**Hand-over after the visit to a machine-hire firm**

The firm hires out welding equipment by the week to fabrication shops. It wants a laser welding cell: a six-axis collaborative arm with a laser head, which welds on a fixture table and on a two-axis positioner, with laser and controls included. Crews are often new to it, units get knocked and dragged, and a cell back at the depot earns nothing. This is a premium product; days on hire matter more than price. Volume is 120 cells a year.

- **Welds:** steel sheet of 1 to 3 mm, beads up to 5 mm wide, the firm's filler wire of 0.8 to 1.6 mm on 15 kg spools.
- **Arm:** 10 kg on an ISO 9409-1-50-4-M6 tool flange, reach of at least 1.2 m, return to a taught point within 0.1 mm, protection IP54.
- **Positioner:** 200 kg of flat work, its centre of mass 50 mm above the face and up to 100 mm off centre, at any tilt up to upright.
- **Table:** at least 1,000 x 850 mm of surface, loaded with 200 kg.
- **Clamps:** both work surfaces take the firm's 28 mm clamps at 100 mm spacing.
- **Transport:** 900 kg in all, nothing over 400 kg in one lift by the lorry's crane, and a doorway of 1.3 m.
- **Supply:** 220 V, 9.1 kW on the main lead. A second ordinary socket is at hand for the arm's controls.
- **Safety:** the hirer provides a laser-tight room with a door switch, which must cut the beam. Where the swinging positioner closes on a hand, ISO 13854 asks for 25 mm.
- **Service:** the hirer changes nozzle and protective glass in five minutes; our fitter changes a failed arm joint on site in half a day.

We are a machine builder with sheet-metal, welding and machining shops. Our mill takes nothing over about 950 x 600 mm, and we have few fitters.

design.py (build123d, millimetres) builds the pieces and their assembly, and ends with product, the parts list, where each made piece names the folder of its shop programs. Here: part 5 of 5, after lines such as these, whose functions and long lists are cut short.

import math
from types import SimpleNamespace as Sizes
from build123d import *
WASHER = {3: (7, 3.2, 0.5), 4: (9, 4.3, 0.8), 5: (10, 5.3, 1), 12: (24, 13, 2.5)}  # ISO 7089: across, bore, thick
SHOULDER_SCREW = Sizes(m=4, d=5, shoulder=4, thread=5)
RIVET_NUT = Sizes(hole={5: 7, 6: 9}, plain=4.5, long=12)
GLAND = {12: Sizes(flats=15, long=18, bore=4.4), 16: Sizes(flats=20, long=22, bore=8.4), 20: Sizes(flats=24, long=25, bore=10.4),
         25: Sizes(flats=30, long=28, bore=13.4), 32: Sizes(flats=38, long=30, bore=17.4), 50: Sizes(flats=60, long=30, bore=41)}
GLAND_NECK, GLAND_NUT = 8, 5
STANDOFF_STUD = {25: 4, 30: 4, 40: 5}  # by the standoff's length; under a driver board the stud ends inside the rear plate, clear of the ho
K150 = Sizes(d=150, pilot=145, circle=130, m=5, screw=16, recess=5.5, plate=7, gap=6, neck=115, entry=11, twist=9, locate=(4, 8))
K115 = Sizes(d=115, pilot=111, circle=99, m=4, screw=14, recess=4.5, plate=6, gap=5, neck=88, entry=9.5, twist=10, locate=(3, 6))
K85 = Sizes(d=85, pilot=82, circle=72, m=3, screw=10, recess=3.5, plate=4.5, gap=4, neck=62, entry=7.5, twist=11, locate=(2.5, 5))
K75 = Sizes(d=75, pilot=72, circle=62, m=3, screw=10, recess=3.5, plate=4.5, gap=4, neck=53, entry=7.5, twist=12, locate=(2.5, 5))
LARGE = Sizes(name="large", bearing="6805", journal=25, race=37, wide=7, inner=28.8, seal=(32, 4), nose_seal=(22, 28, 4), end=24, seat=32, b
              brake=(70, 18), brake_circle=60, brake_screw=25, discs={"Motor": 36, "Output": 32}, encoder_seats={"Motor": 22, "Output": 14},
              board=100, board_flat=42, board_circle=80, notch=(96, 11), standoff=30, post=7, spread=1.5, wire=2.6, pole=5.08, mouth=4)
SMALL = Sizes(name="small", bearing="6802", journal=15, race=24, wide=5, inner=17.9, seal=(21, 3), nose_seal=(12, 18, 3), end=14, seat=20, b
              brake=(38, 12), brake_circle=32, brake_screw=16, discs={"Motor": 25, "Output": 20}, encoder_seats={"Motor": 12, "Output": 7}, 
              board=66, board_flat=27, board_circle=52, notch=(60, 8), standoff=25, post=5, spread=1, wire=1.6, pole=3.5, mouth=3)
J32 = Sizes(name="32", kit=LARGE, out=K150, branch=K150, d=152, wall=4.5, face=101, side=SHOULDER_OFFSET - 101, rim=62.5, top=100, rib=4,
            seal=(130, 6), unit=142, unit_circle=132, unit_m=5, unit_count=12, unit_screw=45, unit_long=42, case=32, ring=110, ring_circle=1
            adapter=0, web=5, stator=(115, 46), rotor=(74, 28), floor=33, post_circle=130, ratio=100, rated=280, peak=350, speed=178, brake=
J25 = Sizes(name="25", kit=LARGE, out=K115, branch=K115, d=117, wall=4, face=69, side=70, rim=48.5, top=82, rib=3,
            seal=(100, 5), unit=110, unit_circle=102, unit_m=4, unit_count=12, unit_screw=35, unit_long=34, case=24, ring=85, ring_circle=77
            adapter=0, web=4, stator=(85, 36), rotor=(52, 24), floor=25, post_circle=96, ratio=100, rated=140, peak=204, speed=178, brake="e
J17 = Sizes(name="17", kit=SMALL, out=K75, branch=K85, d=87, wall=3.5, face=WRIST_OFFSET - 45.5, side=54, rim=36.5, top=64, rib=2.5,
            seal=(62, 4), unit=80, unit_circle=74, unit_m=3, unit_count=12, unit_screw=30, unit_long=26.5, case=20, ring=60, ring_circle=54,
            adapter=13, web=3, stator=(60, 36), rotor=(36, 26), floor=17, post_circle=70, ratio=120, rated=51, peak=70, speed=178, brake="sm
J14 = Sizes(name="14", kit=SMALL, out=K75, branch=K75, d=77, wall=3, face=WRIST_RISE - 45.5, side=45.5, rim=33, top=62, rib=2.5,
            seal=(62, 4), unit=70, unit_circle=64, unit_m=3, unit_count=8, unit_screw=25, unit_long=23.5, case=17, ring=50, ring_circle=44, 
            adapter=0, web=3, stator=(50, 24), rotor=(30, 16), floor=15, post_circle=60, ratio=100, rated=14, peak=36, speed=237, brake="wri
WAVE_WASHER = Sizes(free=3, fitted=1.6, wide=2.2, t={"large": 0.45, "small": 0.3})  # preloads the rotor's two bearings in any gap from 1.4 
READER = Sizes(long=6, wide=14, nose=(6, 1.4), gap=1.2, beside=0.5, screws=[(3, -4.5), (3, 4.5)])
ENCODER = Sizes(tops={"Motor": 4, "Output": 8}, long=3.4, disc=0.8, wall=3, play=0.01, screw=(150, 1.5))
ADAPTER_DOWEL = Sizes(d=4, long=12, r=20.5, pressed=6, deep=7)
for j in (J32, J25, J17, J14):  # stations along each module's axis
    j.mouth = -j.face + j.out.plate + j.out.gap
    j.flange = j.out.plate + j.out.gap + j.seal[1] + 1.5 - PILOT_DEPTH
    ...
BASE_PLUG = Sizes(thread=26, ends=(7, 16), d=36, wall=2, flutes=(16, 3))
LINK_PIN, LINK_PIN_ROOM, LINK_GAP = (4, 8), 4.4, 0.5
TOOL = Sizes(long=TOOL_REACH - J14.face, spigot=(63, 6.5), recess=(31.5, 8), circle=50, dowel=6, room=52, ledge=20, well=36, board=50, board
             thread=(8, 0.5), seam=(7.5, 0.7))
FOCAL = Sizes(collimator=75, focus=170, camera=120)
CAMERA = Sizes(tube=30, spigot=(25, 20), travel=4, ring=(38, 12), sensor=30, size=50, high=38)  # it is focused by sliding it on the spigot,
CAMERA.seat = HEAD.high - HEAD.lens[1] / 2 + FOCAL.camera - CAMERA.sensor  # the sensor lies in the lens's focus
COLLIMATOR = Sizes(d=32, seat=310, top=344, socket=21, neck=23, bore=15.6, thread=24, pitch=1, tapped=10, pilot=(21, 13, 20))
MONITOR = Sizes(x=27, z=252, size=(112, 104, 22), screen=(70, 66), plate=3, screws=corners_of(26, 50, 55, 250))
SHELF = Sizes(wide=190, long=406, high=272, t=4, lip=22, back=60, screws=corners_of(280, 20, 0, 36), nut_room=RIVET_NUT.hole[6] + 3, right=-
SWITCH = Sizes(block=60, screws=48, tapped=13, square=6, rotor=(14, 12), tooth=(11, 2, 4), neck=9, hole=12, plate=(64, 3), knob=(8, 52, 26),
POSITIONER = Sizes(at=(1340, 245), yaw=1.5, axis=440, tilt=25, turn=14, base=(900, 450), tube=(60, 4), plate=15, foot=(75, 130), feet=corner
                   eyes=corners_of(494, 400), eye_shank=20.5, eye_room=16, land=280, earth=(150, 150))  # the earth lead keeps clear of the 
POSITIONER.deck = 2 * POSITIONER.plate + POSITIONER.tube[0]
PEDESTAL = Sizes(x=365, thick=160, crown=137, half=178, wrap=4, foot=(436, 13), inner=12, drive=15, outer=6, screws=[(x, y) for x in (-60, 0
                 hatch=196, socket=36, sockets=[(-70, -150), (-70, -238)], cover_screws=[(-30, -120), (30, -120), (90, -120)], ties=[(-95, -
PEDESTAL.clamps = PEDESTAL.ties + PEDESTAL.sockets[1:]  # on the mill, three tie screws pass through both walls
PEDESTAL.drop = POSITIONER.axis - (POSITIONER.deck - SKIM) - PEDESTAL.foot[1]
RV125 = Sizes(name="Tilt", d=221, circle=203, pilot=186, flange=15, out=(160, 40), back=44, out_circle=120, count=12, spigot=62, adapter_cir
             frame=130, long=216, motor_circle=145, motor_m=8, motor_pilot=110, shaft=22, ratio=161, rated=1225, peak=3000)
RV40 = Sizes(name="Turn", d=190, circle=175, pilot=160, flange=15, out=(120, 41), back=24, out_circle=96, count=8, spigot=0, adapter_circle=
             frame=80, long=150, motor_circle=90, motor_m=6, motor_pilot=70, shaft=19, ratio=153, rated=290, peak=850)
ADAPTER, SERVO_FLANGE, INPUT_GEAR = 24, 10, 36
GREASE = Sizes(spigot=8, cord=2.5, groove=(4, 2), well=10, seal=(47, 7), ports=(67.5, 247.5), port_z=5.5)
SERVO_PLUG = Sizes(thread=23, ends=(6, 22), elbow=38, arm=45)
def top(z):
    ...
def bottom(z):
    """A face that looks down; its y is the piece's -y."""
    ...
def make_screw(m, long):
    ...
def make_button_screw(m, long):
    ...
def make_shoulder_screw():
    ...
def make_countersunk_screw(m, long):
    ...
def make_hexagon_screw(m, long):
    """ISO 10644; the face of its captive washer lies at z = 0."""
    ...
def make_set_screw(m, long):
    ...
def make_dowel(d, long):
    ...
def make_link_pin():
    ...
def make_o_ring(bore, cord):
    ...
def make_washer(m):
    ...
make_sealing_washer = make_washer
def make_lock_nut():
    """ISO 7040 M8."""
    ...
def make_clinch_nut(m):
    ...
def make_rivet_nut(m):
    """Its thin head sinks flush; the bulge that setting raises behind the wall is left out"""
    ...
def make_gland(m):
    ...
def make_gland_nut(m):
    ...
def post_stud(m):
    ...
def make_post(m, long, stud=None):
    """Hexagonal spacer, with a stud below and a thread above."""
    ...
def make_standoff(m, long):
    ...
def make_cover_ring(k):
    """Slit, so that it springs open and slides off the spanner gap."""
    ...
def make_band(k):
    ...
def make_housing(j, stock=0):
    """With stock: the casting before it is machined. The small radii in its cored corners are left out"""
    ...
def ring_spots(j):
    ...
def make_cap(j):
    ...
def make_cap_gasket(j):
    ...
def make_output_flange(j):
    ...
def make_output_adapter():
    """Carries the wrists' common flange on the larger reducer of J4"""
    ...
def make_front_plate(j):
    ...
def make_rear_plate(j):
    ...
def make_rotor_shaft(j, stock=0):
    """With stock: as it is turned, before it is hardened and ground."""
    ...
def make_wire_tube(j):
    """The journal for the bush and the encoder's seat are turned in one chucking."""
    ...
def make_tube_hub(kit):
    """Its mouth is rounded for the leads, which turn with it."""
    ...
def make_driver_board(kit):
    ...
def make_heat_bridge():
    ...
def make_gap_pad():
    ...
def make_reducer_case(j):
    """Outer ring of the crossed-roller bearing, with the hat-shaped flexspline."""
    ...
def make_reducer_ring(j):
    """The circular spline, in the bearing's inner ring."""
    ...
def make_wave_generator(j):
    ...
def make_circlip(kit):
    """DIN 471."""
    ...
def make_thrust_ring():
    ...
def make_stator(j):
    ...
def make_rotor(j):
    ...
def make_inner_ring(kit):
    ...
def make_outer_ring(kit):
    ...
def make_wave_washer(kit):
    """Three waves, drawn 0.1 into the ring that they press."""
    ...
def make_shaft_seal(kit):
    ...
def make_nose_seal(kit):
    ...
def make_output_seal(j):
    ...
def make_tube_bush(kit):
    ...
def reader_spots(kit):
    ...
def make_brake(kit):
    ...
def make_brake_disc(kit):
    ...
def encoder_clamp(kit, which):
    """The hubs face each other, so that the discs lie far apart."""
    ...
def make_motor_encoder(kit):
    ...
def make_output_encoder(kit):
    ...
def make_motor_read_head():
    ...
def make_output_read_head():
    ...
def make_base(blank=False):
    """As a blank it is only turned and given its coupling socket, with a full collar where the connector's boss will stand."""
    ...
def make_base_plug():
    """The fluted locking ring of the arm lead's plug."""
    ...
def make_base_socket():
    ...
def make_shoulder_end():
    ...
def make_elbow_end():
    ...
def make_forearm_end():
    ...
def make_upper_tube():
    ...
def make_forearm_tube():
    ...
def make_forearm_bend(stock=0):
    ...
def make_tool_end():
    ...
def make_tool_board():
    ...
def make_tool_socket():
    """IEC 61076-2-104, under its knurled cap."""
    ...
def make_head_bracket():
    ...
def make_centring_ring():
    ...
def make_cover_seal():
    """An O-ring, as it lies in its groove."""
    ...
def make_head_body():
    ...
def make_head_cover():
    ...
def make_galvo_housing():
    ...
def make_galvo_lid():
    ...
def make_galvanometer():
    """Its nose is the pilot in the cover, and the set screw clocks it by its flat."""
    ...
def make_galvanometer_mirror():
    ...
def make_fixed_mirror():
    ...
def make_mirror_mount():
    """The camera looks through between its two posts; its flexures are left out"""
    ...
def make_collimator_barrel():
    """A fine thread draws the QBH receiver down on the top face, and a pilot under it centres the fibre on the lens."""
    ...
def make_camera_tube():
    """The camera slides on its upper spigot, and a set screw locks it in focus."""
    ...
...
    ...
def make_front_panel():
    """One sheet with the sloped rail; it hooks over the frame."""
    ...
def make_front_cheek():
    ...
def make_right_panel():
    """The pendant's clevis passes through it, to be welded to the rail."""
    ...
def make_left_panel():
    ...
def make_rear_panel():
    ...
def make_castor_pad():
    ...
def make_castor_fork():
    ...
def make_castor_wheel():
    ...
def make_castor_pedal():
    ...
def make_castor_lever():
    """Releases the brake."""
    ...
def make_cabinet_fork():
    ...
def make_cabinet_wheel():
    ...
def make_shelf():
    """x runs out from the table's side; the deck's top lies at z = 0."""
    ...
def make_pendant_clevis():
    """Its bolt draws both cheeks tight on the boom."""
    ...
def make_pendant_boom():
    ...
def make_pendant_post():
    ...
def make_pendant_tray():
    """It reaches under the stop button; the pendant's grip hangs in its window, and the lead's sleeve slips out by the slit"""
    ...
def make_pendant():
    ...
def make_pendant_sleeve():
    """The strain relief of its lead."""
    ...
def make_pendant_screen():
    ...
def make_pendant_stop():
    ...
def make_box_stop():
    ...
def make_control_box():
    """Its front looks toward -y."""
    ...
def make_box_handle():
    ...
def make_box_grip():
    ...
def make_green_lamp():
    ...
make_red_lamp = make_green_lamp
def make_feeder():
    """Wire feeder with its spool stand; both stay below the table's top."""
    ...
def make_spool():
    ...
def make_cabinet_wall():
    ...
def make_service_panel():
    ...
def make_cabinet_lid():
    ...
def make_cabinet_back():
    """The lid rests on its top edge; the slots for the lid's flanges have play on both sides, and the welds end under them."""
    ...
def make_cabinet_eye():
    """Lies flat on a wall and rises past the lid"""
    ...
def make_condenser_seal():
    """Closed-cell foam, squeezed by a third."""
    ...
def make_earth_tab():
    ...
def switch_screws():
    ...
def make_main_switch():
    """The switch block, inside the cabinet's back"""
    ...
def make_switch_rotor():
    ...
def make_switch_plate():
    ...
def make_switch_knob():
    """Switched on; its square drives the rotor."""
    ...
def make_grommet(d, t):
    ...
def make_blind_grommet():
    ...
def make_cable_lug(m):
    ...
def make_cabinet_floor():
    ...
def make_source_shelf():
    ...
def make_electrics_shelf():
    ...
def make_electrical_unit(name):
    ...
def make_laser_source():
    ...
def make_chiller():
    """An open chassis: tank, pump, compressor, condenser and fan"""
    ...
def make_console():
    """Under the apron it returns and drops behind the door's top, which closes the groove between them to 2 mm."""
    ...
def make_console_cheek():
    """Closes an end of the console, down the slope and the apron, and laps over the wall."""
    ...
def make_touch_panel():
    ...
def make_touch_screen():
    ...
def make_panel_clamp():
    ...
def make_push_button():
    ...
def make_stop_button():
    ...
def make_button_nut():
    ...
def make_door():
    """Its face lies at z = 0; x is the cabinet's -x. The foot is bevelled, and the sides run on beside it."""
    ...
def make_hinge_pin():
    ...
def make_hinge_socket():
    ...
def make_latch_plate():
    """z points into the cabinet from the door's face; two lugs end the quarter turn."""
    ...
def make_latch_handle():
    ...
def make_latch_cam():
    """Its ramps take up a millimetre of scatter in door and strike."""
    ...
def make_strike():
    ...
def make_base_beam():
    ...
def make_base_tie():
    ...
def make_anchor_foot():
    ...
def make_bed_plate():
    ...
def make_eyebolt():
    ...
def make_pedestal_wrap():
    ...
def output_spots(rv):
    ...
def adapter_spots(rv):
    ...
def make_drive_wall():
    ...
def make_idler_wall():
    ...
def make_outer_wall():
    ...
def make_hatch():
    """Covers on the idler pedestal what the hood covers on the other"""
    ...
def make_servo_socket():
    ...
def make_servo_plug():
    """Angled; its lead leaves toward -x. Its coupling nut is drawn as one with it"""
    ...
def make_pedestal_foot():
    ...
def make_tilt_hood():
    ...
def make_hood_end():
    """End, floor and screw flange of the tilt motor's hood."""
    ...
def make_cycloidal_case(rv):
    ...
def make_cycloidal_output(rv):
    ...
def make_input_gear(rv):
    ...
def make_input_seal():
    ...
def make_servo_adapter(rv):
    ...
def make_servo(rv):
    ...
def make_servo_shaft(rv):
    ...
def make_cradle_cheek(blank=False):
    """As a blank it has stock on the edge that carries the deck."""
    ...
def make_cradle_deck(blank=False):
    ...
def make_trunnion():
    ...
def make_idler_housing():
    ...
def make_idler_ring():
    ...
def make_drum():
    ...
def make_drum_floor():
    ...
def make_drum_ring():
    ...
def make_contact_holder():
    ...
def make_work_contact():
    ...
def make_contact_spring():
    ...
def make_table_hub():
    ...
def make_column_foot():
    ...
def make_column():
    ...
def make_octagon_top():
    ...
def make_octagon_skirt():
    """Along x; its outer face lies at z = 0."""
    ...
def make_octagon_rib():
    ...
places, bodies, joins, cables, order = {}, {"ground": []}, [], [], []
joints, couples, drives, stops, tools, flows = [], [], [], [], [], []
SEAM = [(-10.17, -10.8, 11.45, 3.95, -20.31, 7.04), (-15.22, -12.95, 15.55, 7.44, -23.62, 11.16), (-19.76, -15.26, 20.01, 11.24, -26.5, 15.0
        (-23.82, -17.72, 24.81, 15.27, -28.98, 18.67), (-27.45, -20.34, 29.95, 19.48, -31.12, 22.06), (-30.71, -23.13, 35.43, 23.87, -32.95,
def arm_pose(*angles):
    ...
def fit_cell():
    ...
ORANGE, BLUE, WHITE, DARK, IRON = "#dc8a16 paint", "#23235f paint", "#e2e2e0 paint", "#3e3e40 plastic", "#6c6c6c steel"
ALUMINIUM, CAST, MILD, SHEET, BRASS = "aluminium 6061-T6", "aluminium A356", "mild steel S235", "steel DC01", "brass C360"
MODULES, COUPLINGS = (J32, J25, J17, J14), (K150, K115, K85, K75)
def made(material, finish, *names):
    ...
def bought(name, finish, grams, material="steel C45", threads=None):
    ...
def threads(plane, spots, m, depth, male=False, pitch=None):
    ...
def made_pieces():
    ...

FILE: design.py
def module_pieces():
    start, end = BASE_PLUG.ends
    pieces = {}
    motors = {"32": ("115 x 25, 3.9 N m", 900, 230), "25": ("85 x 23, 2.3 N m", 450, 110), "17": ("60 x 25, 0.7 N m", 310, 80), "14": ("50 x 14, 0.4 N m", 110, 30)}
    units = {"32": (1500, 1090, 350), "25": (670, 480, 160), "17": (300, 210, 60), "14": (230, 140, 40)}
    # At the joints the brakes hold 404, 202, 60 and 30 N m: 1.5 times the standing load or more, and less than the teeth bear in a stop
    brakes = {"32": ("4 N m 8 W", 380), "25": ("2 N m 6 W", 380), "17": ("0.5 N m 4 W", 70), "14": ("0.3 N m 3 W", 70)}
    for j in MODULES:
        brake, grams = f"spring-applied holding brake 48 V {brakes[j.name][0]}", brakes[j.name][1]
        motor, unit = f"frameless servo motor 48 V, {motors[j.name][0]}", f"strain wave reducer, hat type, size {j.name}, {j.ratio}:1, with crossed-roller bearing"
        pieces |= {
            f"Stator {j.name}": bought(motor, "copper", motors[j.name][1]),
            f"Rotor {j.name}": bought(motor, "steel", motors[j.name][2]),
            f"Reducer case {j.name}": bought(unit, "steel", units[j.name][0]),
            f"Reducer ring {j.name}": bought(unit, "steel", units[j.name][1], threads=threads(bottom(j.ring_face), ring_spots(j), j.unit_m, 3 * j.unit_m)),
            f"Wave generator {j.name}": bought(unit, "steel", units[j.name][2]),
            f"Output seal {j.name}": bought(f"rotary lip seal {j.seal[0]} x {j.unit + 2} x {j.seal[1]}", "black rubber", round(j.unit / 10), "rubber NBR"),
            f"Brake {j.brake}": bought(brake, "zinc steel", grams, threads=threads(top(j.kit.brake[1]), reader_spots(j.kit), 2, 5.5)),
            f"Brake disc {j.brake}": bought(brake, "steel", grams // 8),
        }
    for kit in (LARGE, SMALL):
        pieces |= {
            f"Inner ring {kit.name}": {"bought": f"BEARING {kit.bearing}"},
            f"Outer ring {kit.name}": {"bought": f"BEARING {kit.bearing}"},
            f"Wave washer {kit.name}": bought(f"bearing preload wave washer for a {kit.race} mm bore, {WAVE_WASHER.free} mm high when free", "blackened steel", round(kit.race * WAVE_WASHER.t[kit.name] / 20, 1), "spring steel") | {"flexible": True},
            f"Shaft seal {kit.name}": bought(f"rotary lip seal {kit.journal} x {kit.seal[0]} x {kit.seal[1]}", "black rubber", 2, "rubber NBR"),
            f"Nose seal {kit.name}": bought("rotary lip seal {} x {} x {}".format(*kit.nose_seal), "black rubber", 2, "rubber NBR"),
            f"Tube bush {kit.name}": bought(f"PTFE-lined plain bush {kit.tube[0]} x {kit.bush[0]} x {kit.bush[1]}", "bronze", round(kit.tube[0] / 6), "phosphor bronze"),
            f"Circlip {kit.name}": bought(f"circlip DIN 471 for a {kit.end} mm shaft", "blackened steel", kit.end // 12, "spring steel") | {"flexible": True},
        }
        for which, kind in (("Motor", "incremental"), ("Output", "absolute")):
            pieces[f"{which} encoder {kit.name}"] = bought(f"reflective optical encoder disc {kit.discs[which]} mm on its hub, {kind}", "steel", kit.discs[which] // 5, threads=threads(encoder_clamp(kit, which), [(0, 0)], 2, ENCODER.wall))
    return pieces | {
        "Motor read head": bought(f"reflective optical encoder read head 3.3 V, incremental, for a gap of {READER.gap} mm", "black plastic", 2, "PBT-GF30"),
        "Output read head": bought(f"reflective optical encoder read head 3.3 V, absolute, 19 bit, for a gap of {READER.gap} mm", "black plastic", 3, "PBT-GF30"),
        "Base socket": bought("keyed flange socket, 48 V 40 A and CAN", "black plastic", 45, "zinc", threads(top(end), [(0, 0)], BASE_PLUG.thread, end - start, True, 1)),
        "Base plug": bought("keyed plug with locking ring, 48 V 40 A and CAN", "black plastic", 30, "zinc", threads(top(end), [(0, 0)], BASE_PLUG.thread, end - start, pitch=1)),
        "Tool socket": bought("M8 panel socket, 8 poles, with cap", "nickel", 8, BRASS, threads(top(0), [(0, 0)], TOOL.thread[0], 9, True, TOOL.thread[1])),
        "Thrust ring": bought(f"spiral retaining ring, light series, for a {LARGE.journal} mm shaft", "blackened steel", 0.5, "spring steel") | {"flexible": True},
        "Gap pad": bought("self-adhesive thermal gap pad, soft", "grey rubber", 1, "silicone"),
        "Link pin": {"bought": "ISO2338 {}x{}".format(*LINK_PIN), "finish": ORANGE},
    } | made("FR4", "green plastic", "Driver board large", "Driver board small", "Tool board")


def head_pieces():
    galvo, camera, monitor, drawer = "galvanometer motor 15 V with mirror", f"coaxial seam camera 12 V, sensor {CAMERA.sensor} mm behind its face", "4 inch video monitor 12 V", "protective window cartridge 20 x 2 with face seals"
    mirror = "dichroic mirror 26 x 26 in a tip-tilt flexure mount, 2 degrees each way"
    return {
        "Galvanometer": bought(galvo, "black plastic", 90),
        "Galvanometer mirror": bought(galvo, "chrome", 6),
        "Fixed mirror": bought(mirror, "clear", 5, "glass"),
        "Mirror mount": bought(mirror, "stainless steel", 20, "stainless steel 304"),
        "Cover seal": bought("O-ring 98 x 2", "black rubber", 1, "rubber NBR"),
        "Collimating lens": bought(f"fused silica lens 25, f {FOCAL.collimator}", "clear", 4, "glass"),
        "Focus lens": bought(f"fused silica lens 25, f {FOCAL.focus}", "clear", 4, "glass"),
        "Camera lens": bought(f"achromat 25, f {FOCAL.camera}", "clear", 5, "glass"),
        "Lens ring": {"bought": "ORING 20x2.5"},
        "Fibre socket": bought("QBH fibre receiver", "stainless steel", 150, "stainless steel 304", threads(top(0), [(0, 0)], COLLIMATOR.thread, COLLIMATOR.tapped - 2, True, COLLIMATOR.pitch)),
        "Camera": bought(camera, "#d85a08 paint", 150, ALUMINIUM, threads(camera_clamp(), [(0, 0)], 4, 6.5)),
        "Camera back": bought(camera, "aluminium", 20, ALUMINIUM),
        "Monitor": bought(monitor, "#dcdcdc plastic", 260, "ABS", threads(top(8), MONITOR.screws, 4, 8)),
        "Monitor screen": bought(monitor, "#b2ccd4 plastic", 20, "glass"),
        "Window drawer": bought(drawer, BLUE, 40, ALUMINIUM),
        "Window": bought(drawer, "clear", 2, "glass"),
        "Hose fitting": bought("push-in fitting M6 for 4 mm hose", "nickel", 6, BRASS, threads(top(0), [(0, 0)], 6, 5, male=True)),
        "Wire drive": bought("wire drive, 24 V stepper, 5:1, two rolls, 0.8 to 1.6 mm at 100 mm/s", "zinc steel", 750),
    }


def cell_pieces():
    castor, small, box, pendant = "braked swivel castor 75 mm, 250 kg", "braked swivel castor 64 mm, 150 kg", "robot control box 100-240 V 2000 W, 48 V out", "teach pendant 12 inch 24 V"
    feeder, panel, latch, switch = "wire feeder 24 V with 15 kg spool", "touch panel 7 inch 24 V", "quarter-turn door latch", "two-pole main switch 220 V 63 A with earth terminal and lockable handle"
    s = SHOULDER_SCREW
    coupling = lambda male: threads(top(SERVO_PLUG.ends[1]), [(0, 0)], SERVO_PLUG.thread, 10, male, 1)
    neck = lambda long: threads(top(0), [(0, 0)], 22, long, male=True, pitch=1)
    pieces = {
        "Castor fork": bought(castor, "zinc steel", 750),
        "Castor wheel": bought(castor, DARK, 200, "PA6"),
        "Castor pedal": bought(castor, "zinc steel", 90),
        "Castor lever": bought(castor, "#7a1c1c plastic", 5, "PA6"),
        "Cabinet fork": bought(small, "#2a2a2a paint", 400),
        "Cabinet wheel": bought(small, "black plastic", 150, "PA6"),
        "Control box": bought(box, "#424242 paint", 14800, MILD, threads(top(12), SHELF.feet, 6, 12)),
        "Box handle": bought(box, "chrome", 150, "zinc"),
        "Box grip": bought(box, "black rubber", 25, "rubber NBR"),
        "Box stop": bought(box, "#d01010 plastic", 20, "ABS"),
        "Green lamp": bought(box, "#6fa88a plastic", 3, "PC"),
        "Red lamp": bought(box, "#a8505a plastic", 3, "PC"),
        "Pendant": bought(pendant, "#f5a83c plastic", 1370, "ABS"),
        "Pendant screen": bought(pendant, "#b4e6fc plastic", 180, "glass"),
        "Pendant stop": bought(pendant, "#d01010 plastic", 20, "ABS"),
        "Pendant sleeve": bought(pendant, "#e2e2e0 plastic", 12, "PA6"),
        "Feeder": bought(feeder, "#555555 paint", 8000, MILD, threads(top(12), SHELF.feet, 6, 12)),
        "Spool": bought(feeder, "#b8b8b8 plastic", 15000),
        "Laser source": bought("fibre laser source 1500 W, 220 V, water-cooled", "#505050 paint", 38000, MILD),
        "Chiller": bought("two-loop water chiller 220 V with 12 l tank, pump and fan", "zinc steel", 52000, MILD),
        "Weld controller": bought("laser welding controller 24 V with fieldbus", "black plastic", 600, MILD),
        "Power supply": bought("power supply 220 V to 24 V 8 A, +-15 V 3 A and 12 V 2 A, fused", "aluminium", 700, ALUMINIUM),
        "Safety relay": bought("two-channel safety relay 24 V", "yellow plastic", 300, "PA6 V0"),
        "Door relay": bought("two-channel guard door safety relay 24 V with delayed contacts", "yellow plastic", 300, "PA6 V0"),
        "Earth bar": bought("earth terminal bar, 8 ways to 16 mm2", "brass", 180, BRASS),
        "Main breakers": bought("two-pole circuit breakers 50 A, 16 A and 6 A on a busbar", "grey plastic", 750, "PA6 V0"),
        "Contactor": bought("contactor 63 A, 24 V coil, with mirror contact", "grey plastic", 600, "PA6 V0"),
        "Branch breakers": bought("two-pole circuit breakers 32 A and 20 A on a busbar", "grey plastic", 500, "PA6 V0"),
        "Stepper driver": bought("stepper driver 24 V 3 A", "black plastic", 280, ALUMINIUM),
        "Galvo driver": bought("galvanometer servo amplifier +-15 V 3 A", "aluminium", 120, ALUMINIUM),
        "Earth tab": bought("weld-on earth tab 6.3 mm", "zinc steel", 1.6, MILD),
        "Servo drive": bought("two-axis servo drive 220 V 2.75 kW with brake outputs and safe torque off", "black plastic", 2800, ALUMINIUM),
        "Gas valve": bought("solenoid valve 24 V for shielding gas", "brass", 250, BRASS),
        "Touch panel": bought(panel, "#505050 plastic", 550, "ABS"),
        "Touch screen": bought(panel, "#b4e6fc plastic", 60, "glass"),
        "Panel clamp": bought("panel mounting clip frame", "black plastic", 35, "PA6"),
        "Push button": bought("push button 22 mm 24 V", "white plastic", 25, "PA6", neck(32)),
        "Stop button": bought("emergency stop button 22 mm, two channels", "#d01010 plastic", 50, "PA6", neck(40)),
        "Shoulder screw": bought(f"button-head shoulder screw M{s.m}, shoulder {s.d} x {s.shoulder}", "blackened steel", 2, threads=threads(top(-s.shoulder), [(0, 0)], s.m, s.thread, True)),
        "Main switch": bought(switch, "grey plastic", 160, "PA6 V0", threads(top(0), switch_screws(), 4, SWITCH.tapped)),
        "Switch rotor": bought(switch, "grey plastic", 2, "PA6 V0"),
        "Switch plate": bought(switch, "yellow plastic", 15, "PA6 V0"),
        "Switch knob": bought(switch, "#d01010 plastic", 12, "PA6 V0"),
        "Button nut": bought("panel nut M22 x 1", "black plastic", 2, "PA6", threads(top(0), [(0, 0)], 22, 4, pitch=1)),
        "Hinge pin": bought("weld-on lift-off hinge, pin half", WHITE, 42, MILD),
        "Hinge socket": bought("weld-on lift-off hinge, socket half", BLUE, 30, MILD),
        "Latch plate": bought(latch, "chrome", 150, "zinc", threads(top(0), [(0, -35), (0, -75)], 4, 5.5)),
        "Latch handle": bought(latch, "chrome", 80, "zinc", threads(top(22.7), [(0, 0)], 5, 12)),
        "Latch cam": bought("latch tongue 56 mm", "zinc steel", 18),
        "Eyebolt": bought("DIN 580 eyebolt M12", WHITE, 180, threads=threads(top(0), [(0, 0)], 12, POSITIONER.eye_shank, male=True)),
        "Input seal": bought(f"rotary lip seal {INPUT_GEAR} x {GREASE.seal[0]} x {GREASE.seal[1]}", "black rubber", 8, "rubber FKM"),
        "Servo socket": bought("hybrid servo panel socket M23, 30 A", "nickel", 90, "zinc", threads(top(-PEDESTAL.outer), [(0, 0)], 32, GLAND_NECK, True, 1.5) + coupling(True)),
        "Servo plug": bought("hybrid servo plug M23, 30 A, angled", "nickel", 150, "zinc", coupling(False)),
        "Blind grommet": bought(f"blind grommet {PEDESTAL.socket} for a {PEDESTAL.outer} mm wall", "black rubber", 8, "rubber EPDM"),
        "Lock nut": {"bought": "ISO7040 M8"},
        "Idler housing": bought("flanged ball bearing UCF210", "#3c5a46 paint", 2000, "cast iron"),
        "Idler ring": bought("flanged ball bearing UCF210", "steel", 500),
    }
    for m in GLAND:
        pieces[f"Gland M{m}"] = bought(f"cable gland M{m} x 1.5 with strain relief", "black plastic", m * m // 35, "PA6", threads(top(0), [(0, 0)], m, GLAND_NECK, True, 1.5))
        pieces[f"Gland nut M{m}"] = bought(f"lock nut M{m} x 1.5", "black plastic", m // 6, "PA6", threads(top(0), [(0, 0)], m, GLAND_NUT, pitch=1.5))
    pieces |= {f"Cable lug M{m}": bought(f"serrated ring lug M{m}", "zinc steel", m - 2.5, "copper") for m in (5, 6)}
    for m in RIVET_NUT.hole:
        pieces[f"Rivet nut M{m}"] = bought(f"knurled rivet nut M{m} with a thin head", "zinc steel", m - 3, MILD, threads(top(-RIVET_NUT.plain), [(0, 0)], m, RIVET_NUT.long - RIVET_NUT.plain))
    for rv, size, watts, unit_grams, motor_grams in ((RV125, "125N", 2000, 13900, 10200), (RV40, "40E", 750, 9300, 3300)):
        unit, motor = f"cycloidal reducer RV-{size}, {rv.ratio}:1", f"AC servo motor 220 V {watts} W with brake and absolute encoder"
        pieces |= {
            f"{rv.name} cycloidal case": bought(unit, "blackened steel", 0.4 * unit_grams, threads=threads(bottom(-rv.back), adapter_spots(rv), 8, 12)),
            f"{rv.name} cycloidal output": bought(unit, "steel", 0.58 * unit_grams, threads=threads(top(rv.out[1]), output_spots(rv), 10, 18)),
            f"{rv.name} input gear": bought(unit, "steel", 0.02 * unit_grams),
            f"{rv.name} servo": bought(motor, "black paint", 0.96 * motor_grams),
            f"{rv.name} servo shaft": bought(motor, "steel", 0.04 * motor_grams),
        }
    return pieces


def fastener(name):
    kind, size = name.rsplit(" ", 1)
    if kind in ("Post", "Standoff"):
        m, long = map(int, size[1:].split("x"))
        stud = post_stud(m) if kind == "Post" else STANDOFF_STUD[long]
        ends = threads(top(0), [(0, 0)], m, stud, male=True) + threads(top(long), [(0, 0)], m, 3 * m)
        return bought(f"hexagon spacer {size}, male and female" + f", stud {stud} long" * (kind == "Standoff"), "nickel", round(m * m * long / 50), BRASS, ends)
    if kind == "Hexagon screw":
        m, long = map(int, size[1:].split("x"))
        thread = threads(top(0), [(0, 0)], m, long - WASHER[m][2], male=True)
        return bought(f"hexagon screw {size} with captive washer, ISO 10644, class 10.9", "blackened steel", round(m * m * long / 95, 1), threads=thread)
    if kind == "Grommet":
        d, t = size.split("x")
        return bought(f"grommet {d} for a {t} mm wall", "black rubber", int(d) // 5, "rubber EPDM")
    standard = {"Screw": "ISO4762", "Button screw": "ISO7380", "Countersunk screw": "ISO10642", "Set screw": "ISO4026", "Dowel": "ISO2338",
                "Washer": "ISO7089", "Sealing washer": "NYLON", "Clinch nut": "CLINCH", "O-ring": "ORING"}
    return {"bought": f"{standard[kind]} {size}"}


def all_pieces():
    known = made_pieces() | module_pieces() | head_pieces() | cell_pieces()
    return {name: known.get(name) or fastener(name) for name in places}


def copies(name, piece):
    return [at * piece for at in places[name]]


if __name__ == "__main__":
    fit_cell()
    assembly = Compound(children=[
        *copies("Long rail", make_long_rail()),  # Long rail
        *copies("Side rail", make_side_rail()),  # Side rail
        *copies("Leg", make_leg()),  # Leg
        *copies("Shelf post", make_shelf_post()),  # Shelf post
        *copies("Long rib", make_long_rib()),  # Long rib
        *copies("Cross rib", make_cross_rib()),  # Cross rib
        *copies("Arm pad", make_arm_pad()),  # Arm pad
        *copies("Ledge", make_ledge()),  # Ledge
        *copies("Table eye", make_table_eye()),  # Table eye
        *copies("Castor pad", make_castor_pad()),  # Castor pad
        *copies("Left panel", make_left_panel()),  # Left panel
        *copies("Right panel", make_right_panel()),  # Right panel
        *copies("Pendant clevis", make_pendant_clevis()),  # Pendant clevis
        *copies("Castor fork", make_castor_fork()),  # Castor fork
        *copies("Castor wheel", make_castor_wheel()),  # Castor wheel
        *copies("Castor pedal", make_castor_pedal()),  # Castor pedal
        *copies("Castor lever", make_castor_lever()),  # Castor lever
        *copies("Rear panel", make_rear_panel()),  # Rear panel
        *copies("Front panel", make_front_panel()),  # Front panel
        *copies("Front cheek", make_front_cheek()),  # Front cheek
        *copies("Table top", make_table_top()),  # Table top
        *copies("Shelf", make_shelf()),  # Shelf
        *copies("Feeder", make_feeder()),  # Feeder
        *copies("Spool", make_spool()),  # Spool
        *copies("Green lamp", make_green_lamp()),  # Green lamp
        *copies("Red lamp", make_red_lamp()),  # Red lamp
        *copies("Control box", make_control_box()),  # Control box
        *copies("Box handle", make_box_handle()),  # Box handle
        *copies("Box grip", make_box_grip()),  # Box grip
        *copies("Box stop", make_box_stop()),  # Box stop
        *copies("Pendant boom", make_pendant_boom()),  # Pendant boom
        *copies("Pendant post", make_pendant_post()),  # Pendant post
        *copies("Pendant tray", make_pendant_tray()),  # Pendant tray
        *copies("Lock nut", make_lock_nut()),  # Lock nut
        *copies("Pendant", make_pendant()),  # Pendant
        *copies("Pendant screen", make_pendant_screen()),  # Pendant screen
        *copies("Pendant stop", make_pendant_stop()),  # Pendant stop
        *copies("Pendant sleeve", make_pendant_sleeve()),  # Pendant sleeve
        *copies("Base", make_base()),  # Base
        *copies("Base socket", make_base_socket()),  # Base socket
        *copies("Base plug", make_base_plug()),  # Base plug
        *copies("Housing 32", make_housing(J32)),  # Housing 32
        *copies("Stator 32", make_stator(J32)),  # Stator 32
        *copies("Rear plate 32", make_rear_plate(J32)),  # Rear plate 32
        *copies("Wave washer large", make_wave_washer(LARGE)),  # Wave washer large
        *copies("Rotor shaft 32", make_rotor_shaft(J32)),  # Rotor shaft 32
        *copies("Rotor 32", make_rotor(J32)),  # Rotor 32
        *copies("Tube bush large", make_tube_bush(LARGE)),  # Tube bush large
        *copies("Inner ring large", make_inner_ring(LARGE)),  # Inner ring large
        *copies("Outer ring large", make_outer_ring(LARGE)),  # Outer ring large
        *copies("Thrust ring", make_thrust_ring()),  # Thrust ring
        *copies("Front plate 32", make_front_plate(J32)),  # Front plate 32
        *copies("Shaft seal large", make_shaft_seal(LARGE)),  # Shaft seal large
        *copies("Reducer case 32", make_reducer_case(J32)),  # Reducer case 32
        *copies("Reducer ring 32", make_reducer_ring(J32)),  # Reducer ring 32
        *copies("Wave generator 32", make_wave_generator(J32)),  # Wave generator 32
        *copies("Circlip large", make_circlip(LARGE)),  # Circlip large
        *copies("Output seal 32", make_output_seal(J32)),  # Output seal 32
        *copies("Output flange 32", make_output_flange(J32)),  # Output flange 32
        *copies("Nose seal large", make_nose_seal(LARGE)),  # Nose seal large
        *copies("Tube hub large", make_tube_hub(LARGE)),  # Tube hub large
        *copies("Wire tube 32", make_wire_tube(J32)),  # Wire tube 32
        *copies("Brake large", make_brake(LARGE)),  # Brake large
        *copies("Brake disc large", make_brake_disc(LARGE)),  # Brake disc large
        *copies("Motor encoder large", make_motor_encoder(LARGE)),  # Motor encoder large
        *copies("Output encoder large", make_output_encoder(LARGE)),  # Output encoder large
        *copies("Heat bridge", make_heat_bridge()),  # Heat bridge
        *copies("Gap pad", make_gap_pad()),  # Gap pad
        *copies("Motor read head", make_motor_read_head()),  # Motor read head
        *copies("Output read head", make_output_read_head()),  # Output read head
        *copies("Driver board large", make_driver_board(LARGE)),  # Driver board large
        *copies("Cover ring 150", make_cover_ring(K150)),  # Cover ring 150
        *copies("Band 150", make_band(K150)),  # Band 150
        *copies("Shoulder end", make_shoulder_end()),  # Shoulder end
        *copies("Upper tube", make_upper_tube()),  # Upper tube
        *copies("Elbow end", make_elbow_end()),  # Elbow end
        *copies("Link pin", make_link_pin()),  # Link pin
        *copies("Housing 25", make_housing(J25)),  # Housing 25
        *copies("Stator 25", make_stator(J25)),  # Stator 25
        *copies("Rear plate 25", make_rear_plate(J25)),  # Rear plate 25
        *copies("Rotor shaft 25", make_rotor_shaft(J25)),  # Rotor shaft 25
        *copies("Rotor 25", make_rotor(J25)),  # Rotor 25
        *copies("Front plate 25", make_front_plate(J25)),  # Front plate 25
        *copies("Reducer case 25", make_reducer_case(J25)),  # Reducer case 25
        *copies("Reducer ring 25", make_reducer_ring(J25)),  # Reducer ring 25
        *copies("Wave generator 25", make_wave_generator(J25)),  # Wave generator 25
        *copies("Output seal 25", make_output_seal(J25)),  # Output seal 25
        *copies("Output flange 25", make_output_flange(J25)),  # Output flange 25
        *copies("Wire tube 25", make_wire_tube(J25)),  # Wire tube 25
        *copies("Brake elbow", make_brake(LARGE)),  # Brake elbow
        *copies("Brake disc elbow", make_brake_disc(LARGE)),  # Brake disc elbow
        *copies("Cover ring 115", make_cover_ring(K115)),  # Cover ring 115
        *copies("Band 115", make_band(K115)),  # Band 115
        *copies("Forearm bend", make_forearm_bend()),  # Forearm bend
        *copies("Forearm end", make_forearm_end()),  # Forearm end
        *copies("Forearm tube", make_forearm_tube()),  # Forearm tube
        *copies("Cover ring 85", make_cover_ring(K85)),  # Cover ring 85
        *copies("Band 85", make_band(K85)),  # Band 85
        *copies("Housing 17", make_housing(J17)),  # Housing 17
        *copies("Stator 17", make_stator(J17)),  # Stator 17
        *copies("Rear plate 17", make_rear_plate(J17)),  # Rear plate 17
        *copies("Wave washer small", make_wave_washer(SMALL)),  # Wave washer small
        *copies("Rotor shaft 17", make_rotor_shaft(J17)),  # Rotor shaft 17
        *copies("Rotor 17", make_rotor(J17)),  # Rotor 17
        *copies("Tube bush small", make_tube_bush(SMALL)),  # Tube bush small
        *copies("Inner ring small", make_inner_ring(SMALL)),  # Inner ring small
        *copies("Outer ring small", make_outer_ring(SMALL)),  # Outer ring small
        *copies("Front plate 17", make_front_plate(J17)),  # Front plate 17
        *copies("Shaft seal small", make_shaft_seal(SMALL)),  # Shaft seal small
        *copies("Reducer case 17", make_reducer_case(J17)),  # Reducer case 17
        *copies("Reducer ring 17", make_reducer_ring(J17)),  # Reducer ring 17
        *copies("Wave generator 17", make_wave_generator(J17)),  # Wave generator 17
        *copies("Circlip small", make_circlip(SMALL)),  # Circlip small
        *copies("Output seal 17", make_output_seal(J17)),  # Output seal 17
        *copies("Output adapter", make_output_adapter()),  # Output adapter
        *copies("Output flange 14", make_output_flange(J14)),  # Output flange 14
        *copies("Nose seal small", make_nose_seal(SMALL)),  # Nose seal small
        *copies("Tube hub small", make_tube_hub(SMALL)),  # Tube hub small
        *copies("Wire tube 17", make_wire_tube(J17)),  # Wire tube 17
        *copies("Brake small", make_brake(SMALL)),  # Brake small
        *copies("Brake disc small", make_brake_disc(SMALL)),  # Brake disc small
        *copies("Motor encoder small", make_motor_encoder(SMALL)),  # Motor encoder small
        *copies("Output encoder small", make_output_encoder(SMALL)),  # Output encoder small
        *copies("Driver board small", make_driver_board(SMALL)),  # Driver board small
        *copies("Housing 14", make_housing(J14)),  # Housing 14
        *copies("Stator 14", make_stator(J14)),  # Stator 14
        *copies("Rear plate 14", make_rear_plate(J14)),  # Rear plate 14
        *copies("Rotor shaft 14", make_rotor_shaft(J14)),  # Rotor shaft 14
        *copies("Rotor 14", make_rotor(J14)),  # Rotor 14
        *copies("Front plate 14", make_front_plate(J14)),  # Front plate 14
        *copies("Reducer case 14", make_reducer_case(J14)),  # Reducer case 14
        *copies("Reducer ring 14", make_reducer_ring(J14)),  # Reducer ring 14
        *copies("Wave generator 14", make_wave_generator(J14)),  # Wave generator 14
        *copies("Output seal 14", make_output_seal(J14)),  # Output seal 14
        *copies("Wire tube 14", make_wire_tube(J14)),  # Wire tube 14
        *copies("Brake wrist", make_brake(SMALL)),  # Brake wrist
        *copies("Brake disc wrist", make_brake_disc(SMALL)),  # Brake disc wrist
        *copies("Cover ring 75", make_cover_ring(K75)),  # Cover ring 75
        *copies("Band 75", make_band(K75)),  # Band 75
        *copies("Tool end", make_tool_end()),  # Tool end
        *copies("Tool socket", make_tool_socket()),  # Tool socket
        *copies("Tool board", make_tool_board()),  # Tool board
        *copies("Cap gasket 32", make_cap_gasket(J32)),  # Cap gasket 32
        *copies("Cap 32", make_cap(J32)),  # Cap 32
        *copies("Cap gasket 25", make_cap_gasket(J25)),  # Cap gasket 25
        *copies("Cap 25", make_cap(J25)),  # Cap 25
        *copies("Cap gasket 17", make_cap_gasket(J17)),  # Cap gasket 17
        *copies("Cap 17", make_cap(J17)),  # Cap 17
        *copies("Cap gasket 14", make_cap_gasket(J14)),  # Cap gasket 14
        *copies("Cap 14", make_cap(J14)),  # Cap 14
        *copies("Head bracket", make_head_bracket()),  # Head bracket
        *copies("Centring ring", make_centring_ring()),  # Centring ring
        *copies("Head body", make_head_body()),  # Head body
        *copies("Mirror mount", make_mirror_mount()),  # Mirror mount
        *copies("Fixed mirror", make_fixed_mirror()),  # Fixed mirror
        *copies("Hose fitting", make_hose_fitting()),  # Hose fitting
        *copies("Cover seal", make_cover_seal()),  # Cover seal
        *copies("Head cover", make_head_cover()),  # Head cover
        *copies("Galvo housing", make_galvo_housing()),  # Galvo housing
        *copies("Galvanometer", make_galvanometer()),  # Galvanometer
        *copies("Galvanometer mirror", make_galvanometer_mirror()),  # Galvanometer mirror
        *copies("Galvo lid", make_galvo_lid()),  # Galvo lid
        *copies("Lens ring", make_lens_ring()),  # Lens ring
        *copies("Camera lens", make_camera_lens()),  # Camera lens
        *copies("Camera tube", make_camera_tube()),  # Camera tube
        *copies("Collimating lens", make_collimating_lens()),  # Collimating lens
        *copies("Collimator barrel", make_collimator_barrel()),  # Collimator barrel
        *copies("Fibre socket", make_fibre_socket()),  # Fibre socket
        *copies("Camera", make_camera()),  # Camera
        *copies("Camera back", make_camera_back()),  # Camera back
        *copies("Lens block", make_lens_block()),  # Lens block
        *copies("Focus lens", make_focus_lens()),  # Focus lens
        *copies("Nozzle tube", make_nozzle_tube()),  # Nozzle tube
        *copies("Nozzle", make_nozzle()),  # Nozzle
        *copies("Window drawer", make_window_drawer()),  # Window drawer
        *copies("Window", make_window()),  # Window
        *copies("Monitor plate", make_monitor_plate()),  # Monitor plate
        *copies("Monitor", make_monitor()),  # Monitor
        *copies("Monitor screen", make_monitor_screen()),  # Monitor screen
        *copies("Guide post", make_guide_post()),  # Guide post
        *copies("Guide sleeve", make_guide_sleeve()),  # Guide sleeve
        *copies("Guide tube", make_guide_tube()),  # Guide tube

        *copies("Liner fitting", make_liner_fitting()),  # Liner fitting
        *copies("Guide bracket", make_guide_bracket()),  # Guide bracket
        *copies("Pad clamp", make_pad_clamp()),  # Pad clamp
        *copies("Eye clamp", make_eye_clamp()),  # Eye clamp
        *copies("Forearm clamp", make_forearm_clamp()),  # Forearm clamp
        *copies("Drive plate", make_drive_plate()),  # Drive plate
        *copies("Drive box", make_drive_box()),  # Drive box
        *copies("Wire drive", make_wire_drive()),  # Wire drive
        *copies("Drive lid", make_drive_lid()),  # Drive lid
        *copies("Drive window", make_drive_window()),  # Drive window
        *copies("Cabinet floor", make_cabinet_floor()),  # Cabinet floor
        *copies("Cabinet wall", make_cabinet_wall()),  # Cabinet wall
        *copies("Source shelf", make_source_shelf()),  # Source shelf
        *copies("Electrics shelf", make_electrics_shelf()),  # Electrics shelf
        *copies("Cabinet back", make_cabinet_back()),  # Cabinet back
        *copies("Cabinet eye", make_cabinet_eye()),  # Cabinet eye
        *copies("Strike", make_strike()),  # Strike
        *copies("Hinge pin", make_hinge_pin()),  # Hinge pin
        *copies("Earth tab", make_earth_tab()),  # Earth tab
        *copies("Condenser seal", make_condenser_seal()),  # Condenser seal
        *copies("Cabinet fork", make_cabinet_fork()),  # Cabinet fork
        *copies("Cabinet wheel", make_cabinet_wheel()),  # Cabinet wheel
        *copies("Main switch", make_main_switch()),  # Main switch
        *copies("Switch rotor", make_switch_rotor()),  # Switch rotor
        *copies("Switch plate", make_switch_plate()),  # Switch plate
        *copies("Switch knob", make_switch_knob()),  # Switch knob
        *copies("Button nut", make_button_nut()),  # Button nut
        *copies("Chiller", make_chiller()),  # Chiller
        *copies("Laser source", make_laser_source()),  # Laser source
        *copies("Weld controller", make_electrical_unit("Weld controller")),  # Weld controller
        *copies("Power supply", make_electrical_unit("Power supply")),  # Power supply
        *copies("Safety relay", make_electrical_unit("Safety relay")),  # Safety relay
        *copies("Door relay", make_electrical_unit("Door relay")),  # Door relay
        *copies("Earth bar", make_electrical_unit("Earth bar")),  # Earth bar
        *copies("Main breakers", make_electrical_unit("Main breakers")),  # Main breakers
        *copies("Branch breakers", make_electrical_unit("Branch breakers")),  # Branch breakers
        *copies("Contactor", make_electrical_unit("Contactor")),  # Contactor
        *copies("Servo drive", make_electrical_unit("Servo drive")),  # Servo drive
        *copies("Stepper driver", make_electrical_unit("Stepper driver")),  # Stepper driver
        *copies("Galvo driver", make_electrical_unit("Galvo driver")),  # Galvo driver
        *copies("Gas valve", make_electrical_unit("Gas valve")),  # Gas valve
        *copies("Cabinet lid", make_cabinet_lid()),  # Cabinet lid
        *copies("Console", make_console()),  # Console
        *copies("Console cheek", make_console_cheek()),  # Console cheek
        *copies("Touch panel", make_touch_panel()),  # Touch panel
        *copies("Touch screen", make_touch_screen()),  # Touch screen
        *copies("Panel clamp", make_panel_clamp()),  # Panel clamp
        *copies("Push button", make_push_button()),  # Push button
        *copies("Stop button", make_stop_button()),  # Stop button
        *copies("Door", make_door()),  # Door
        *copies("Hinge socket", make_hinge_socket()),  # Hinge socket
        *copies("Latch plate", make_latch_plate()),  # Latch plate
        *copies("Latch handle", make_latch_handle()),  # Latch handle
        *copies("Latch cam", make_latch_cam()),  # Latch cam
        *copies("Service panel", make_service_panel()),  # Service panel
        *copies("Base beam", make_base_beam()),  # Base beam
        *copies("Base tie", make_base_tie()),  # Base tie
        *copies("Bed plate", make_bed_plate()),  # Bed plate
        *copies("Anchor foot", make_anchor_foot()),  # Anchor foot
        *copies("Pedestal foot", make_pedestal_foot()),  # Pedestal foot
        *copies("Drive wall", make_drive_wall()),  # Drive wall
        *copies("Outer wall", make_outer_wall()),  # Outer wall
        *copies("Pedestal wrap", make_pedestal_wrap()),  # Pedestal wrap
        *copies("Blind grommet", make_blind_grommet()),  # Blind grommet
        *copies("Servo socket", make_servo_socket()),  # Servo socket
        *copies("Servo plug", make_servo_plug()),  # Servo plug
        *copies("Tilt cycloidal case", make_cycloidal_case(RV125)),  # Tilt cycloidal case
        *copies("Tilt cycloidal output", make_cycloidal_output(RV125)),  # Tilt cycloidal output
        *copies("Tilt input gear", make_input_gear(RV125)),  # Tilt input gear
        *copies("Tilt servo adapter", make_servo_adapter(RV125)),  # Tilt servo adapter
        *copies("Input seal", make_input_seal()),  # Input seal
        *copies("Tilt servo", make_servo(RV125)),  # Tilt servo
        *copies("Tilt servo shaft", make_servo_shaft(RV125)),  # Tilt servo shaft
        *copies("Cradle deck", make_cradle_deck()),  # Cradle deck
        *copies("Cradle cheek", make_cradle_cheek()),  # Cradle cheek
        *copies("Trunnion", make_trunnion()),  # Trunnion
        *copies("Idler wall", make_idler_wall()),  # Idler wall
        *copies("Idler housing", make_idler_housing()),  # Idler housing
        *copies("Idler ring", make_idler_ring()),  # Idler ring
        *copies("Turn cycloidal case", make_cycloidal_case(RV40)),  # Turn cycloidal case
        *copies("Turn cycloidal output", make_cycloidal_output(RV40)),  # Turn cycloidal output
        *copies("Turn input gear", make_input_gear(RV40)),  # Turn input gear
        *copies("Turn servo adapter", make_servo_adapter(RV40)),  # Turn servo adapter
        *copies("Turn servo", make_servo(RV40)),  # Turn servo
        *copies("Turn servo shaft", make_servo_shaft(RV40)),  # Turn servo shaft
        *copies("Contact holder", make_contact_holder()),  # Contact holder
        *copies("Contact spring", make_contact_spring()),  # Contact spring
        *copies("Work contact", make_work_contact()),  # Work contact
        *copies("Drum", make_drum()),  # Drum
        *copies("Drum floor", make_drum_floor()),  # Drum floor
        *copies("Drum ring", make_drum_ring()),  # Drum ring
        *copies("Table hub", make_table_hub()),  # Table hub
        *copies("Eyebolt", make_eyebolt()),  # Eyebolt
        *copies("Octagon top", make_octagon_top()),  # Octagon top
        *copies("Column", make_column()),  # Column
        *copies("Octagon rib", make_octagon_rib()),  # Octagon rib
        *copies("Octagon skirt", make_octagon_skirt()),  # Octagon skirt
        *copies("Column foot", make_column_foot()),  # Column foot
        *copies("Hood end", make_hood_end()),  # Hood end
        *copies("Tilt hood", make_tilt_hood()),  # Tilt hood
        *copies("Hatch", make_hatch()),  # Hatch
        *copies("Button screw M10x25", make_button_screw(10, 25)),  # Button screw M10x25
        *copies("Button screw M3x6", make_button_screw(3, 6)),  # Button screw M3x6
        *copies("Button screw M3x8", make_button_screw(3, 8)),  # Button screw M3x8
        *copies("Button screw M4x10", make_button_screw(4, 10)),  # Button screw M4x10
        *copies("Button screw M4x16", make_button_screw(4, 16)),  # Button screw M4x16
        *copies("Button screw M4x6", make_button_screw(4, 6)),  # Button screw M4x6
        *copies("Shoulder screw", make_shoulder_screw()),  # Shoulder screw
        *copies("Button screw M5x10", make_button_screw(5, 10)),  # Button screw M5x10
        *copies("Button screw M5x12", make_button_screw(5, 12)),  # Button screw M5x12
        *copies("Button screw M5x6", make_button_screw(5, 6)),  # Button screw M5x6
        *copies("Button screw M5x8", make_button_screw(5, 8)),  # Button screw M5x8
        *copies("Button screw M6x16", make_button_screw(6, 16)),  # Button screw M6x16
        *copies("Cable lug M5", make_cable_lug(5)),  # Cable lug M5
        *copies("Cable lug M6", make_cable_lug(6)),  # Cable lug M6
        *copies("Clinch nut M4", make_clinch_nut(4)),  # Clinch nut M4
        *copies("Clinch nut M5", make_clinch_nut(5)),  # Clinch nut M5
        *copies("Countersunk screw M6x20", make_countersunk_screw(6, 20)),  # Countersunk screw M6x20
        *copies("Dowel 3x8", make_dowel(3, 8)),  # Dowel 3x8
        *copies("Dowel 4x12", make_dowel(ADAPTER_DOWEL.d, ADAPTER_DOWEL.long)),  # Dowel 4x12
        *copies("Dowel 6x12", make_dowel(6, 12)),  # Dowel 6x12
        *copies("Dowel 8x20", make_dowel(8, 20)),  # Dowel 8x20
        *copies("Gland M12", make_gland(12)),  # Gland M12
        *copies("Gland M16", make_gland(16)),  # Gland M16
        *copies("Gland M20", make_gland(20)),  # Gland M20
        *copies("Gland M25", make_gland(25)),  # Gland M25
        *copies("Gland M32", make_gland(32)),  # Gland M32
        *copies("Gland M50", make_gland(50)),  # Gland M50
        *copies("Gland nut M12", make_gland_nut(12)),  # Gland nut M12
        *copies("Gland nut M16", make_gland_nut(16)),  # Gland nut M16
        *copies("Gland nut M20", make_gland_nut(20)),  # Gland nut M20
        *copies("Gland nut M25", make_gland_nut(25)),  # Gland nut M25
        *copies("Gland nut M32", make_gland_nut(32)),  # Gland nut M32
        *copies("Gland nut M50", make_gland_nut(50)),  # Gland nut M50
        *copies("Grommet 15x2", make_grommet(15, 2)),  # Grommet 15x2
        *copies("Grommet 25x2", make_grommet(25, 2)),  # Grommet 25x2
        *copies("Grommet 30x13", make_grommet(30, 13)),  # Grommet 30x13
        *copies("Hexagon screw M3x10", make_hexagon_screw(3, 10)),  # Hexagon screw M3x10
        *copies("Hexagon screw M4x14", make_hexagon_screw(4, 14)),  # Hexagon screw M4x14
        *copies("Hexagon screw M5x16", make_hexagon_screw(5, 16)),  # Hexagon screw M5x16
        *copies("O-ring 120x2.5", make_o_ring(120, 2.5)),  # O-ring 120x2.5
        *copies("O-ring 22x2", make_o_ring(22, 2)),  # O-ring 22x2
        *copies("O-ring 80x2.5", make_o_ring(80, 2.5)),  # O-ring 80x2.5
        *copies("Post M3x35", make_post(3, 35)),  # Post M3x35
        *copies("Post M4x45", make_post(4, 45)),  # Post M4x45
        *copies("Post M4x55", make_post(4, 55)),  # Post M4x55
        *copies("Rivet nut M5", make_rivet_nut(5)),  # Rivet nut M5
        *copies("Rivet nut M6", make_rivet_nut(6)),  # Rivet nut M6
        *copies("Screw M10x25", make_screw(10, 25)),  # Screw M10x25
        *copies("Screw M10x40", make_screw(10, 40)),  # Screw M10x40
        *copies("Screw M10x50", make_screw(10, 50)),  # Screw M10x50
        *copies("Screw M12x30", make_screw(12, 30)),  # Screw M12x30
        *copies("Screw M2x10", make_screw(2, 10)),  # Screw M2x10
        *copies("Screw M2x6", make_screw(2, 6)),  # Screw M2x6
        *copies("Screw M2x8", make_screw(2, 8)),  # Screw M2x8
        *copies("Screw M3x10", make_screw(3, 10)),  # Screw M3x10
        *copies("Screw M3x12", make_screw(3, 12)),  # Screw M3x12
        *copies("Screw M3x16", make_screw(3, 16)),  # Screw M3x16
        *copies("Screw M3x25", make_screw(3, 25)),  # Screw M3x25
        *copies("Screw M3x30", make_screw(3, 30)),  # Screw M3x30
        *copies("Screw M3x8", make_screw(3, 8)),  # Screw M3x8
        *copies("Screw M4x10", make_screw(4, 10)),  # Screw M4x10
        *copies("Screw M4x12", make_screw(4, 12)),  # Screw M4x12
        *copies("Screw M4x14", make_screw(4, 14)),  # Screw M4x14
        *copies("Screw M4x16", make_screw(4, 16)),  # Screw M4x16
        *copies("Screw M4x25", make_screw(4, 25)),  # Screw M4x25
        *copies("Screw M4x30", make_screw(4, 30)),  # Screw M4x30
        *copies("Screw M4x35", make_screw(4, 35)),  # Screw M4x35
        *copies("Screw M4x40", make_screw(4, 40)),  # Screw M4x40
        *copies("Screw M5x16", make_screw(5, 16)),  # Screw M5x16
        *copies("Screw M5x20", make_screw(5, 20)),  # Screw M5x20
        *copies("Screw M5x30", make_screw(5, 30)),  # Screw M5x30
        *copies("Screw M5x45", make_screw(5, 45)),  # Screw M5x45
        *copies("Screw M6x10", make_screw(6, 10)),  # Screw M6x10
        *copies("Screw M6x12", make_screw(6, 12)),  # Screw M6x12
        *copies("Screw M6x25", make_screw(6, 25)),  # Screw M6x25
        *copies("Screw M6x35", make_screw(6, 35)),  # Screw M6x35
        *copies("Screw M6x40", make_screw(6, 40)),  # Screw M6x40
        *copies("Screw M8x25", make_screw(8, 25)),  # Screw M8x25
        *copies("Screw M8x65", make_screw(8, 65)),  # Screw M8x65
        *copies("Sealing washer M3", make_sealing_washer(3)),  # Sealing washer M3
        *copies("Sealing washer M4", make_sealing_washer(4)),  # Sealing washer M4
        *copies("Set screw M2.5x5", make_set_screw(2.5, 5)),  # Set screw M2.5x5
        *copies("Set screw M2x3", make_set_screw(2, 3)),  # Set screw M2x3
        *copies("Set screw M3x5", make_set_screw(3, 5)),  # Set screw M3x5
        *copies("Set screw M3x6", make_set_screw(3, 6)),  # Set screw M3x6
        *copies("Set screw M4x10", make_set_screw(4, 10)),  # Set screw M4x10
        *copies("Set screw M4x6", make_set_screw(4, 6)),  # Set screw M4x6
        *copies("Set screw M4x8", make_set_screw(4, 8)),  # Set screw M4x8
        *copies("Set screw M5x5", make_set_screw(5, 5)),  # Set screw M5x5
        *copies("Set screw M6x6", make_set_screw(6, 6)),  # Set screw M6x6
        *copies("Standoff M3x25", make_standoff(3, 25)),  # Standoff M3x25
        *copies("Standoff M3x30", make_standoff(3, 30)),  # Standoff M3x30
        *copies("Standoff M3x40", make_standoff(3, 40)),  # Standoff M3x40
        *copies("Washer M12", make_washer(12)),  # Washer M12
    ])

    product = {
        "name": "Laser welding cobot cell",
        "yearly": 120,
        "pieces": all_pieces(),
        "bodies": bodies,
        "joins": joins,
        "joints": joints,
        "stops": stops,
        "couples": couples,
        "drives": drives,
        "tools": tools,
        # 220 V 41.5 A: mains lead 3 x 10 mm2 > main switch > 50 A breaker > two contactors in series > branch breakers, all in 10 mm2.
        # Ahead of the contactors, so that they run on through every stop: chiller 7 A on 16 A and 2.5 mm2; power supply 1.5 A on 6 A and 1 mm2.
        # Behind them: laser source 20.5 A on 32 A and 6 mm2; servo drive 12.5 A on 20 A and 2.5 mm2.
        # Earth: mains lead > the main switch's unswitched terminal > earth bar, in 10 mm2. From the bar: the cabinet's lug (10 mm2, with a strap to each cover), source (6), servo drive and chiller (4),
        # power supply (1.5), the positioner's bed and the table's arm pad (4). From the arm pad: the octagon, by its work contact, and the control box, which has its own mains lead and fuse.
        # 24 V 8 A: weld controller, both safety relays, touch panel, gas valve, feeder, and stepper driver > conduit > wire drive. +-15 V 3 A: galvo driver > conduit > galvanometer. 12 V 2 A: conduit > camera, monitor.
        # 48 V, 10 A mean and 40 A peak: control box > arm lead > base socket > red and black PTFE pair from board to board (2.5 mm2 to J3, 0.75 mm2 beyond); blue and white is CAN.
        # J1 to J6: each driver board feeds its motor by three leads (J1 and J2 28 A, 35 peak; J3 17 A, 24 peak; 8 A beyond) and its brake by two, and reads both encoders; the tool board gives 24 V 0.8 A to the tool socket.
        # Commands: control box > bus lead > weld controller > source, gas valve, galvo driver and servo drive, and one wire speed to both feeder and stepper driver.
        # Tilt and turn: servo drive > one hybrid lead each for motor, earth, brake and encoder > plugs in the idler pedestal; the turn lead and the work contact's lead pass the hollow trunnion.
        # Stop buttons on pendant, control box and cabinet > two-channel safety relay, by the signal lead > both contactors, the door relay, 48 V and feeder off, all brakes on.
        # The laser room's door switch > door lead > door relay > the source's two interlock channels, the arm's safeguard stop by the signal lead and, once the axes stand, the drive's safe torque off.
        # The door switches no mains. The room's walls guard beam and positioner
        # The head stands off the work, so it has no contact loop: the beam is free only while both relays are closed, water flows and the arm's program calls for it.
        "cables": cables,
        "order": order,
        "show": [
            {"move": arm_pose(*SEAM[0]), "seconds": 0.6},
            *({"move": arm_pose(*pose) | {"sweep": 0.5 * (-1) ** k}, "seconds": 0.4, "steady": True} for k, pose in enumerate(SEAM[1:], 1)),
            {"move": arm_pose(-12.5, 12, 32, 46, -10.5, -3.5) | {"tilt": 10}, "seconds": 0.6},
            {"move": arm_pose(104, -6.5, 57, 50, -3.5, -10.8) | {"tilt": POSITIONER.tilt}, "seconds": 1.3},
            {"move": arm_pose(104, -16.39, 40.71, 23.87, -3.5, -10.8), "seconds": 0.6},
            {"move": {"turn": 180, "sweep": 0.5}, "seconds": 2.6, "steady": True},
        ],
        # Table and cabinet stand on their castors; the positioner stands too, but in use is anchored through the eight holes in its feet
        "carries": [{"on": ["Octagon top-1"], "newtons": 2000}, {"on": ["Table top-1"], "newtons": 2000}],
        "spec": {"grams": 800000, "volts": 220, "watts": 9100, "flows": flows, "mates": [["Tool end-1", "PCD 50"], ["Base-1", "PCD 185"]]},
    }
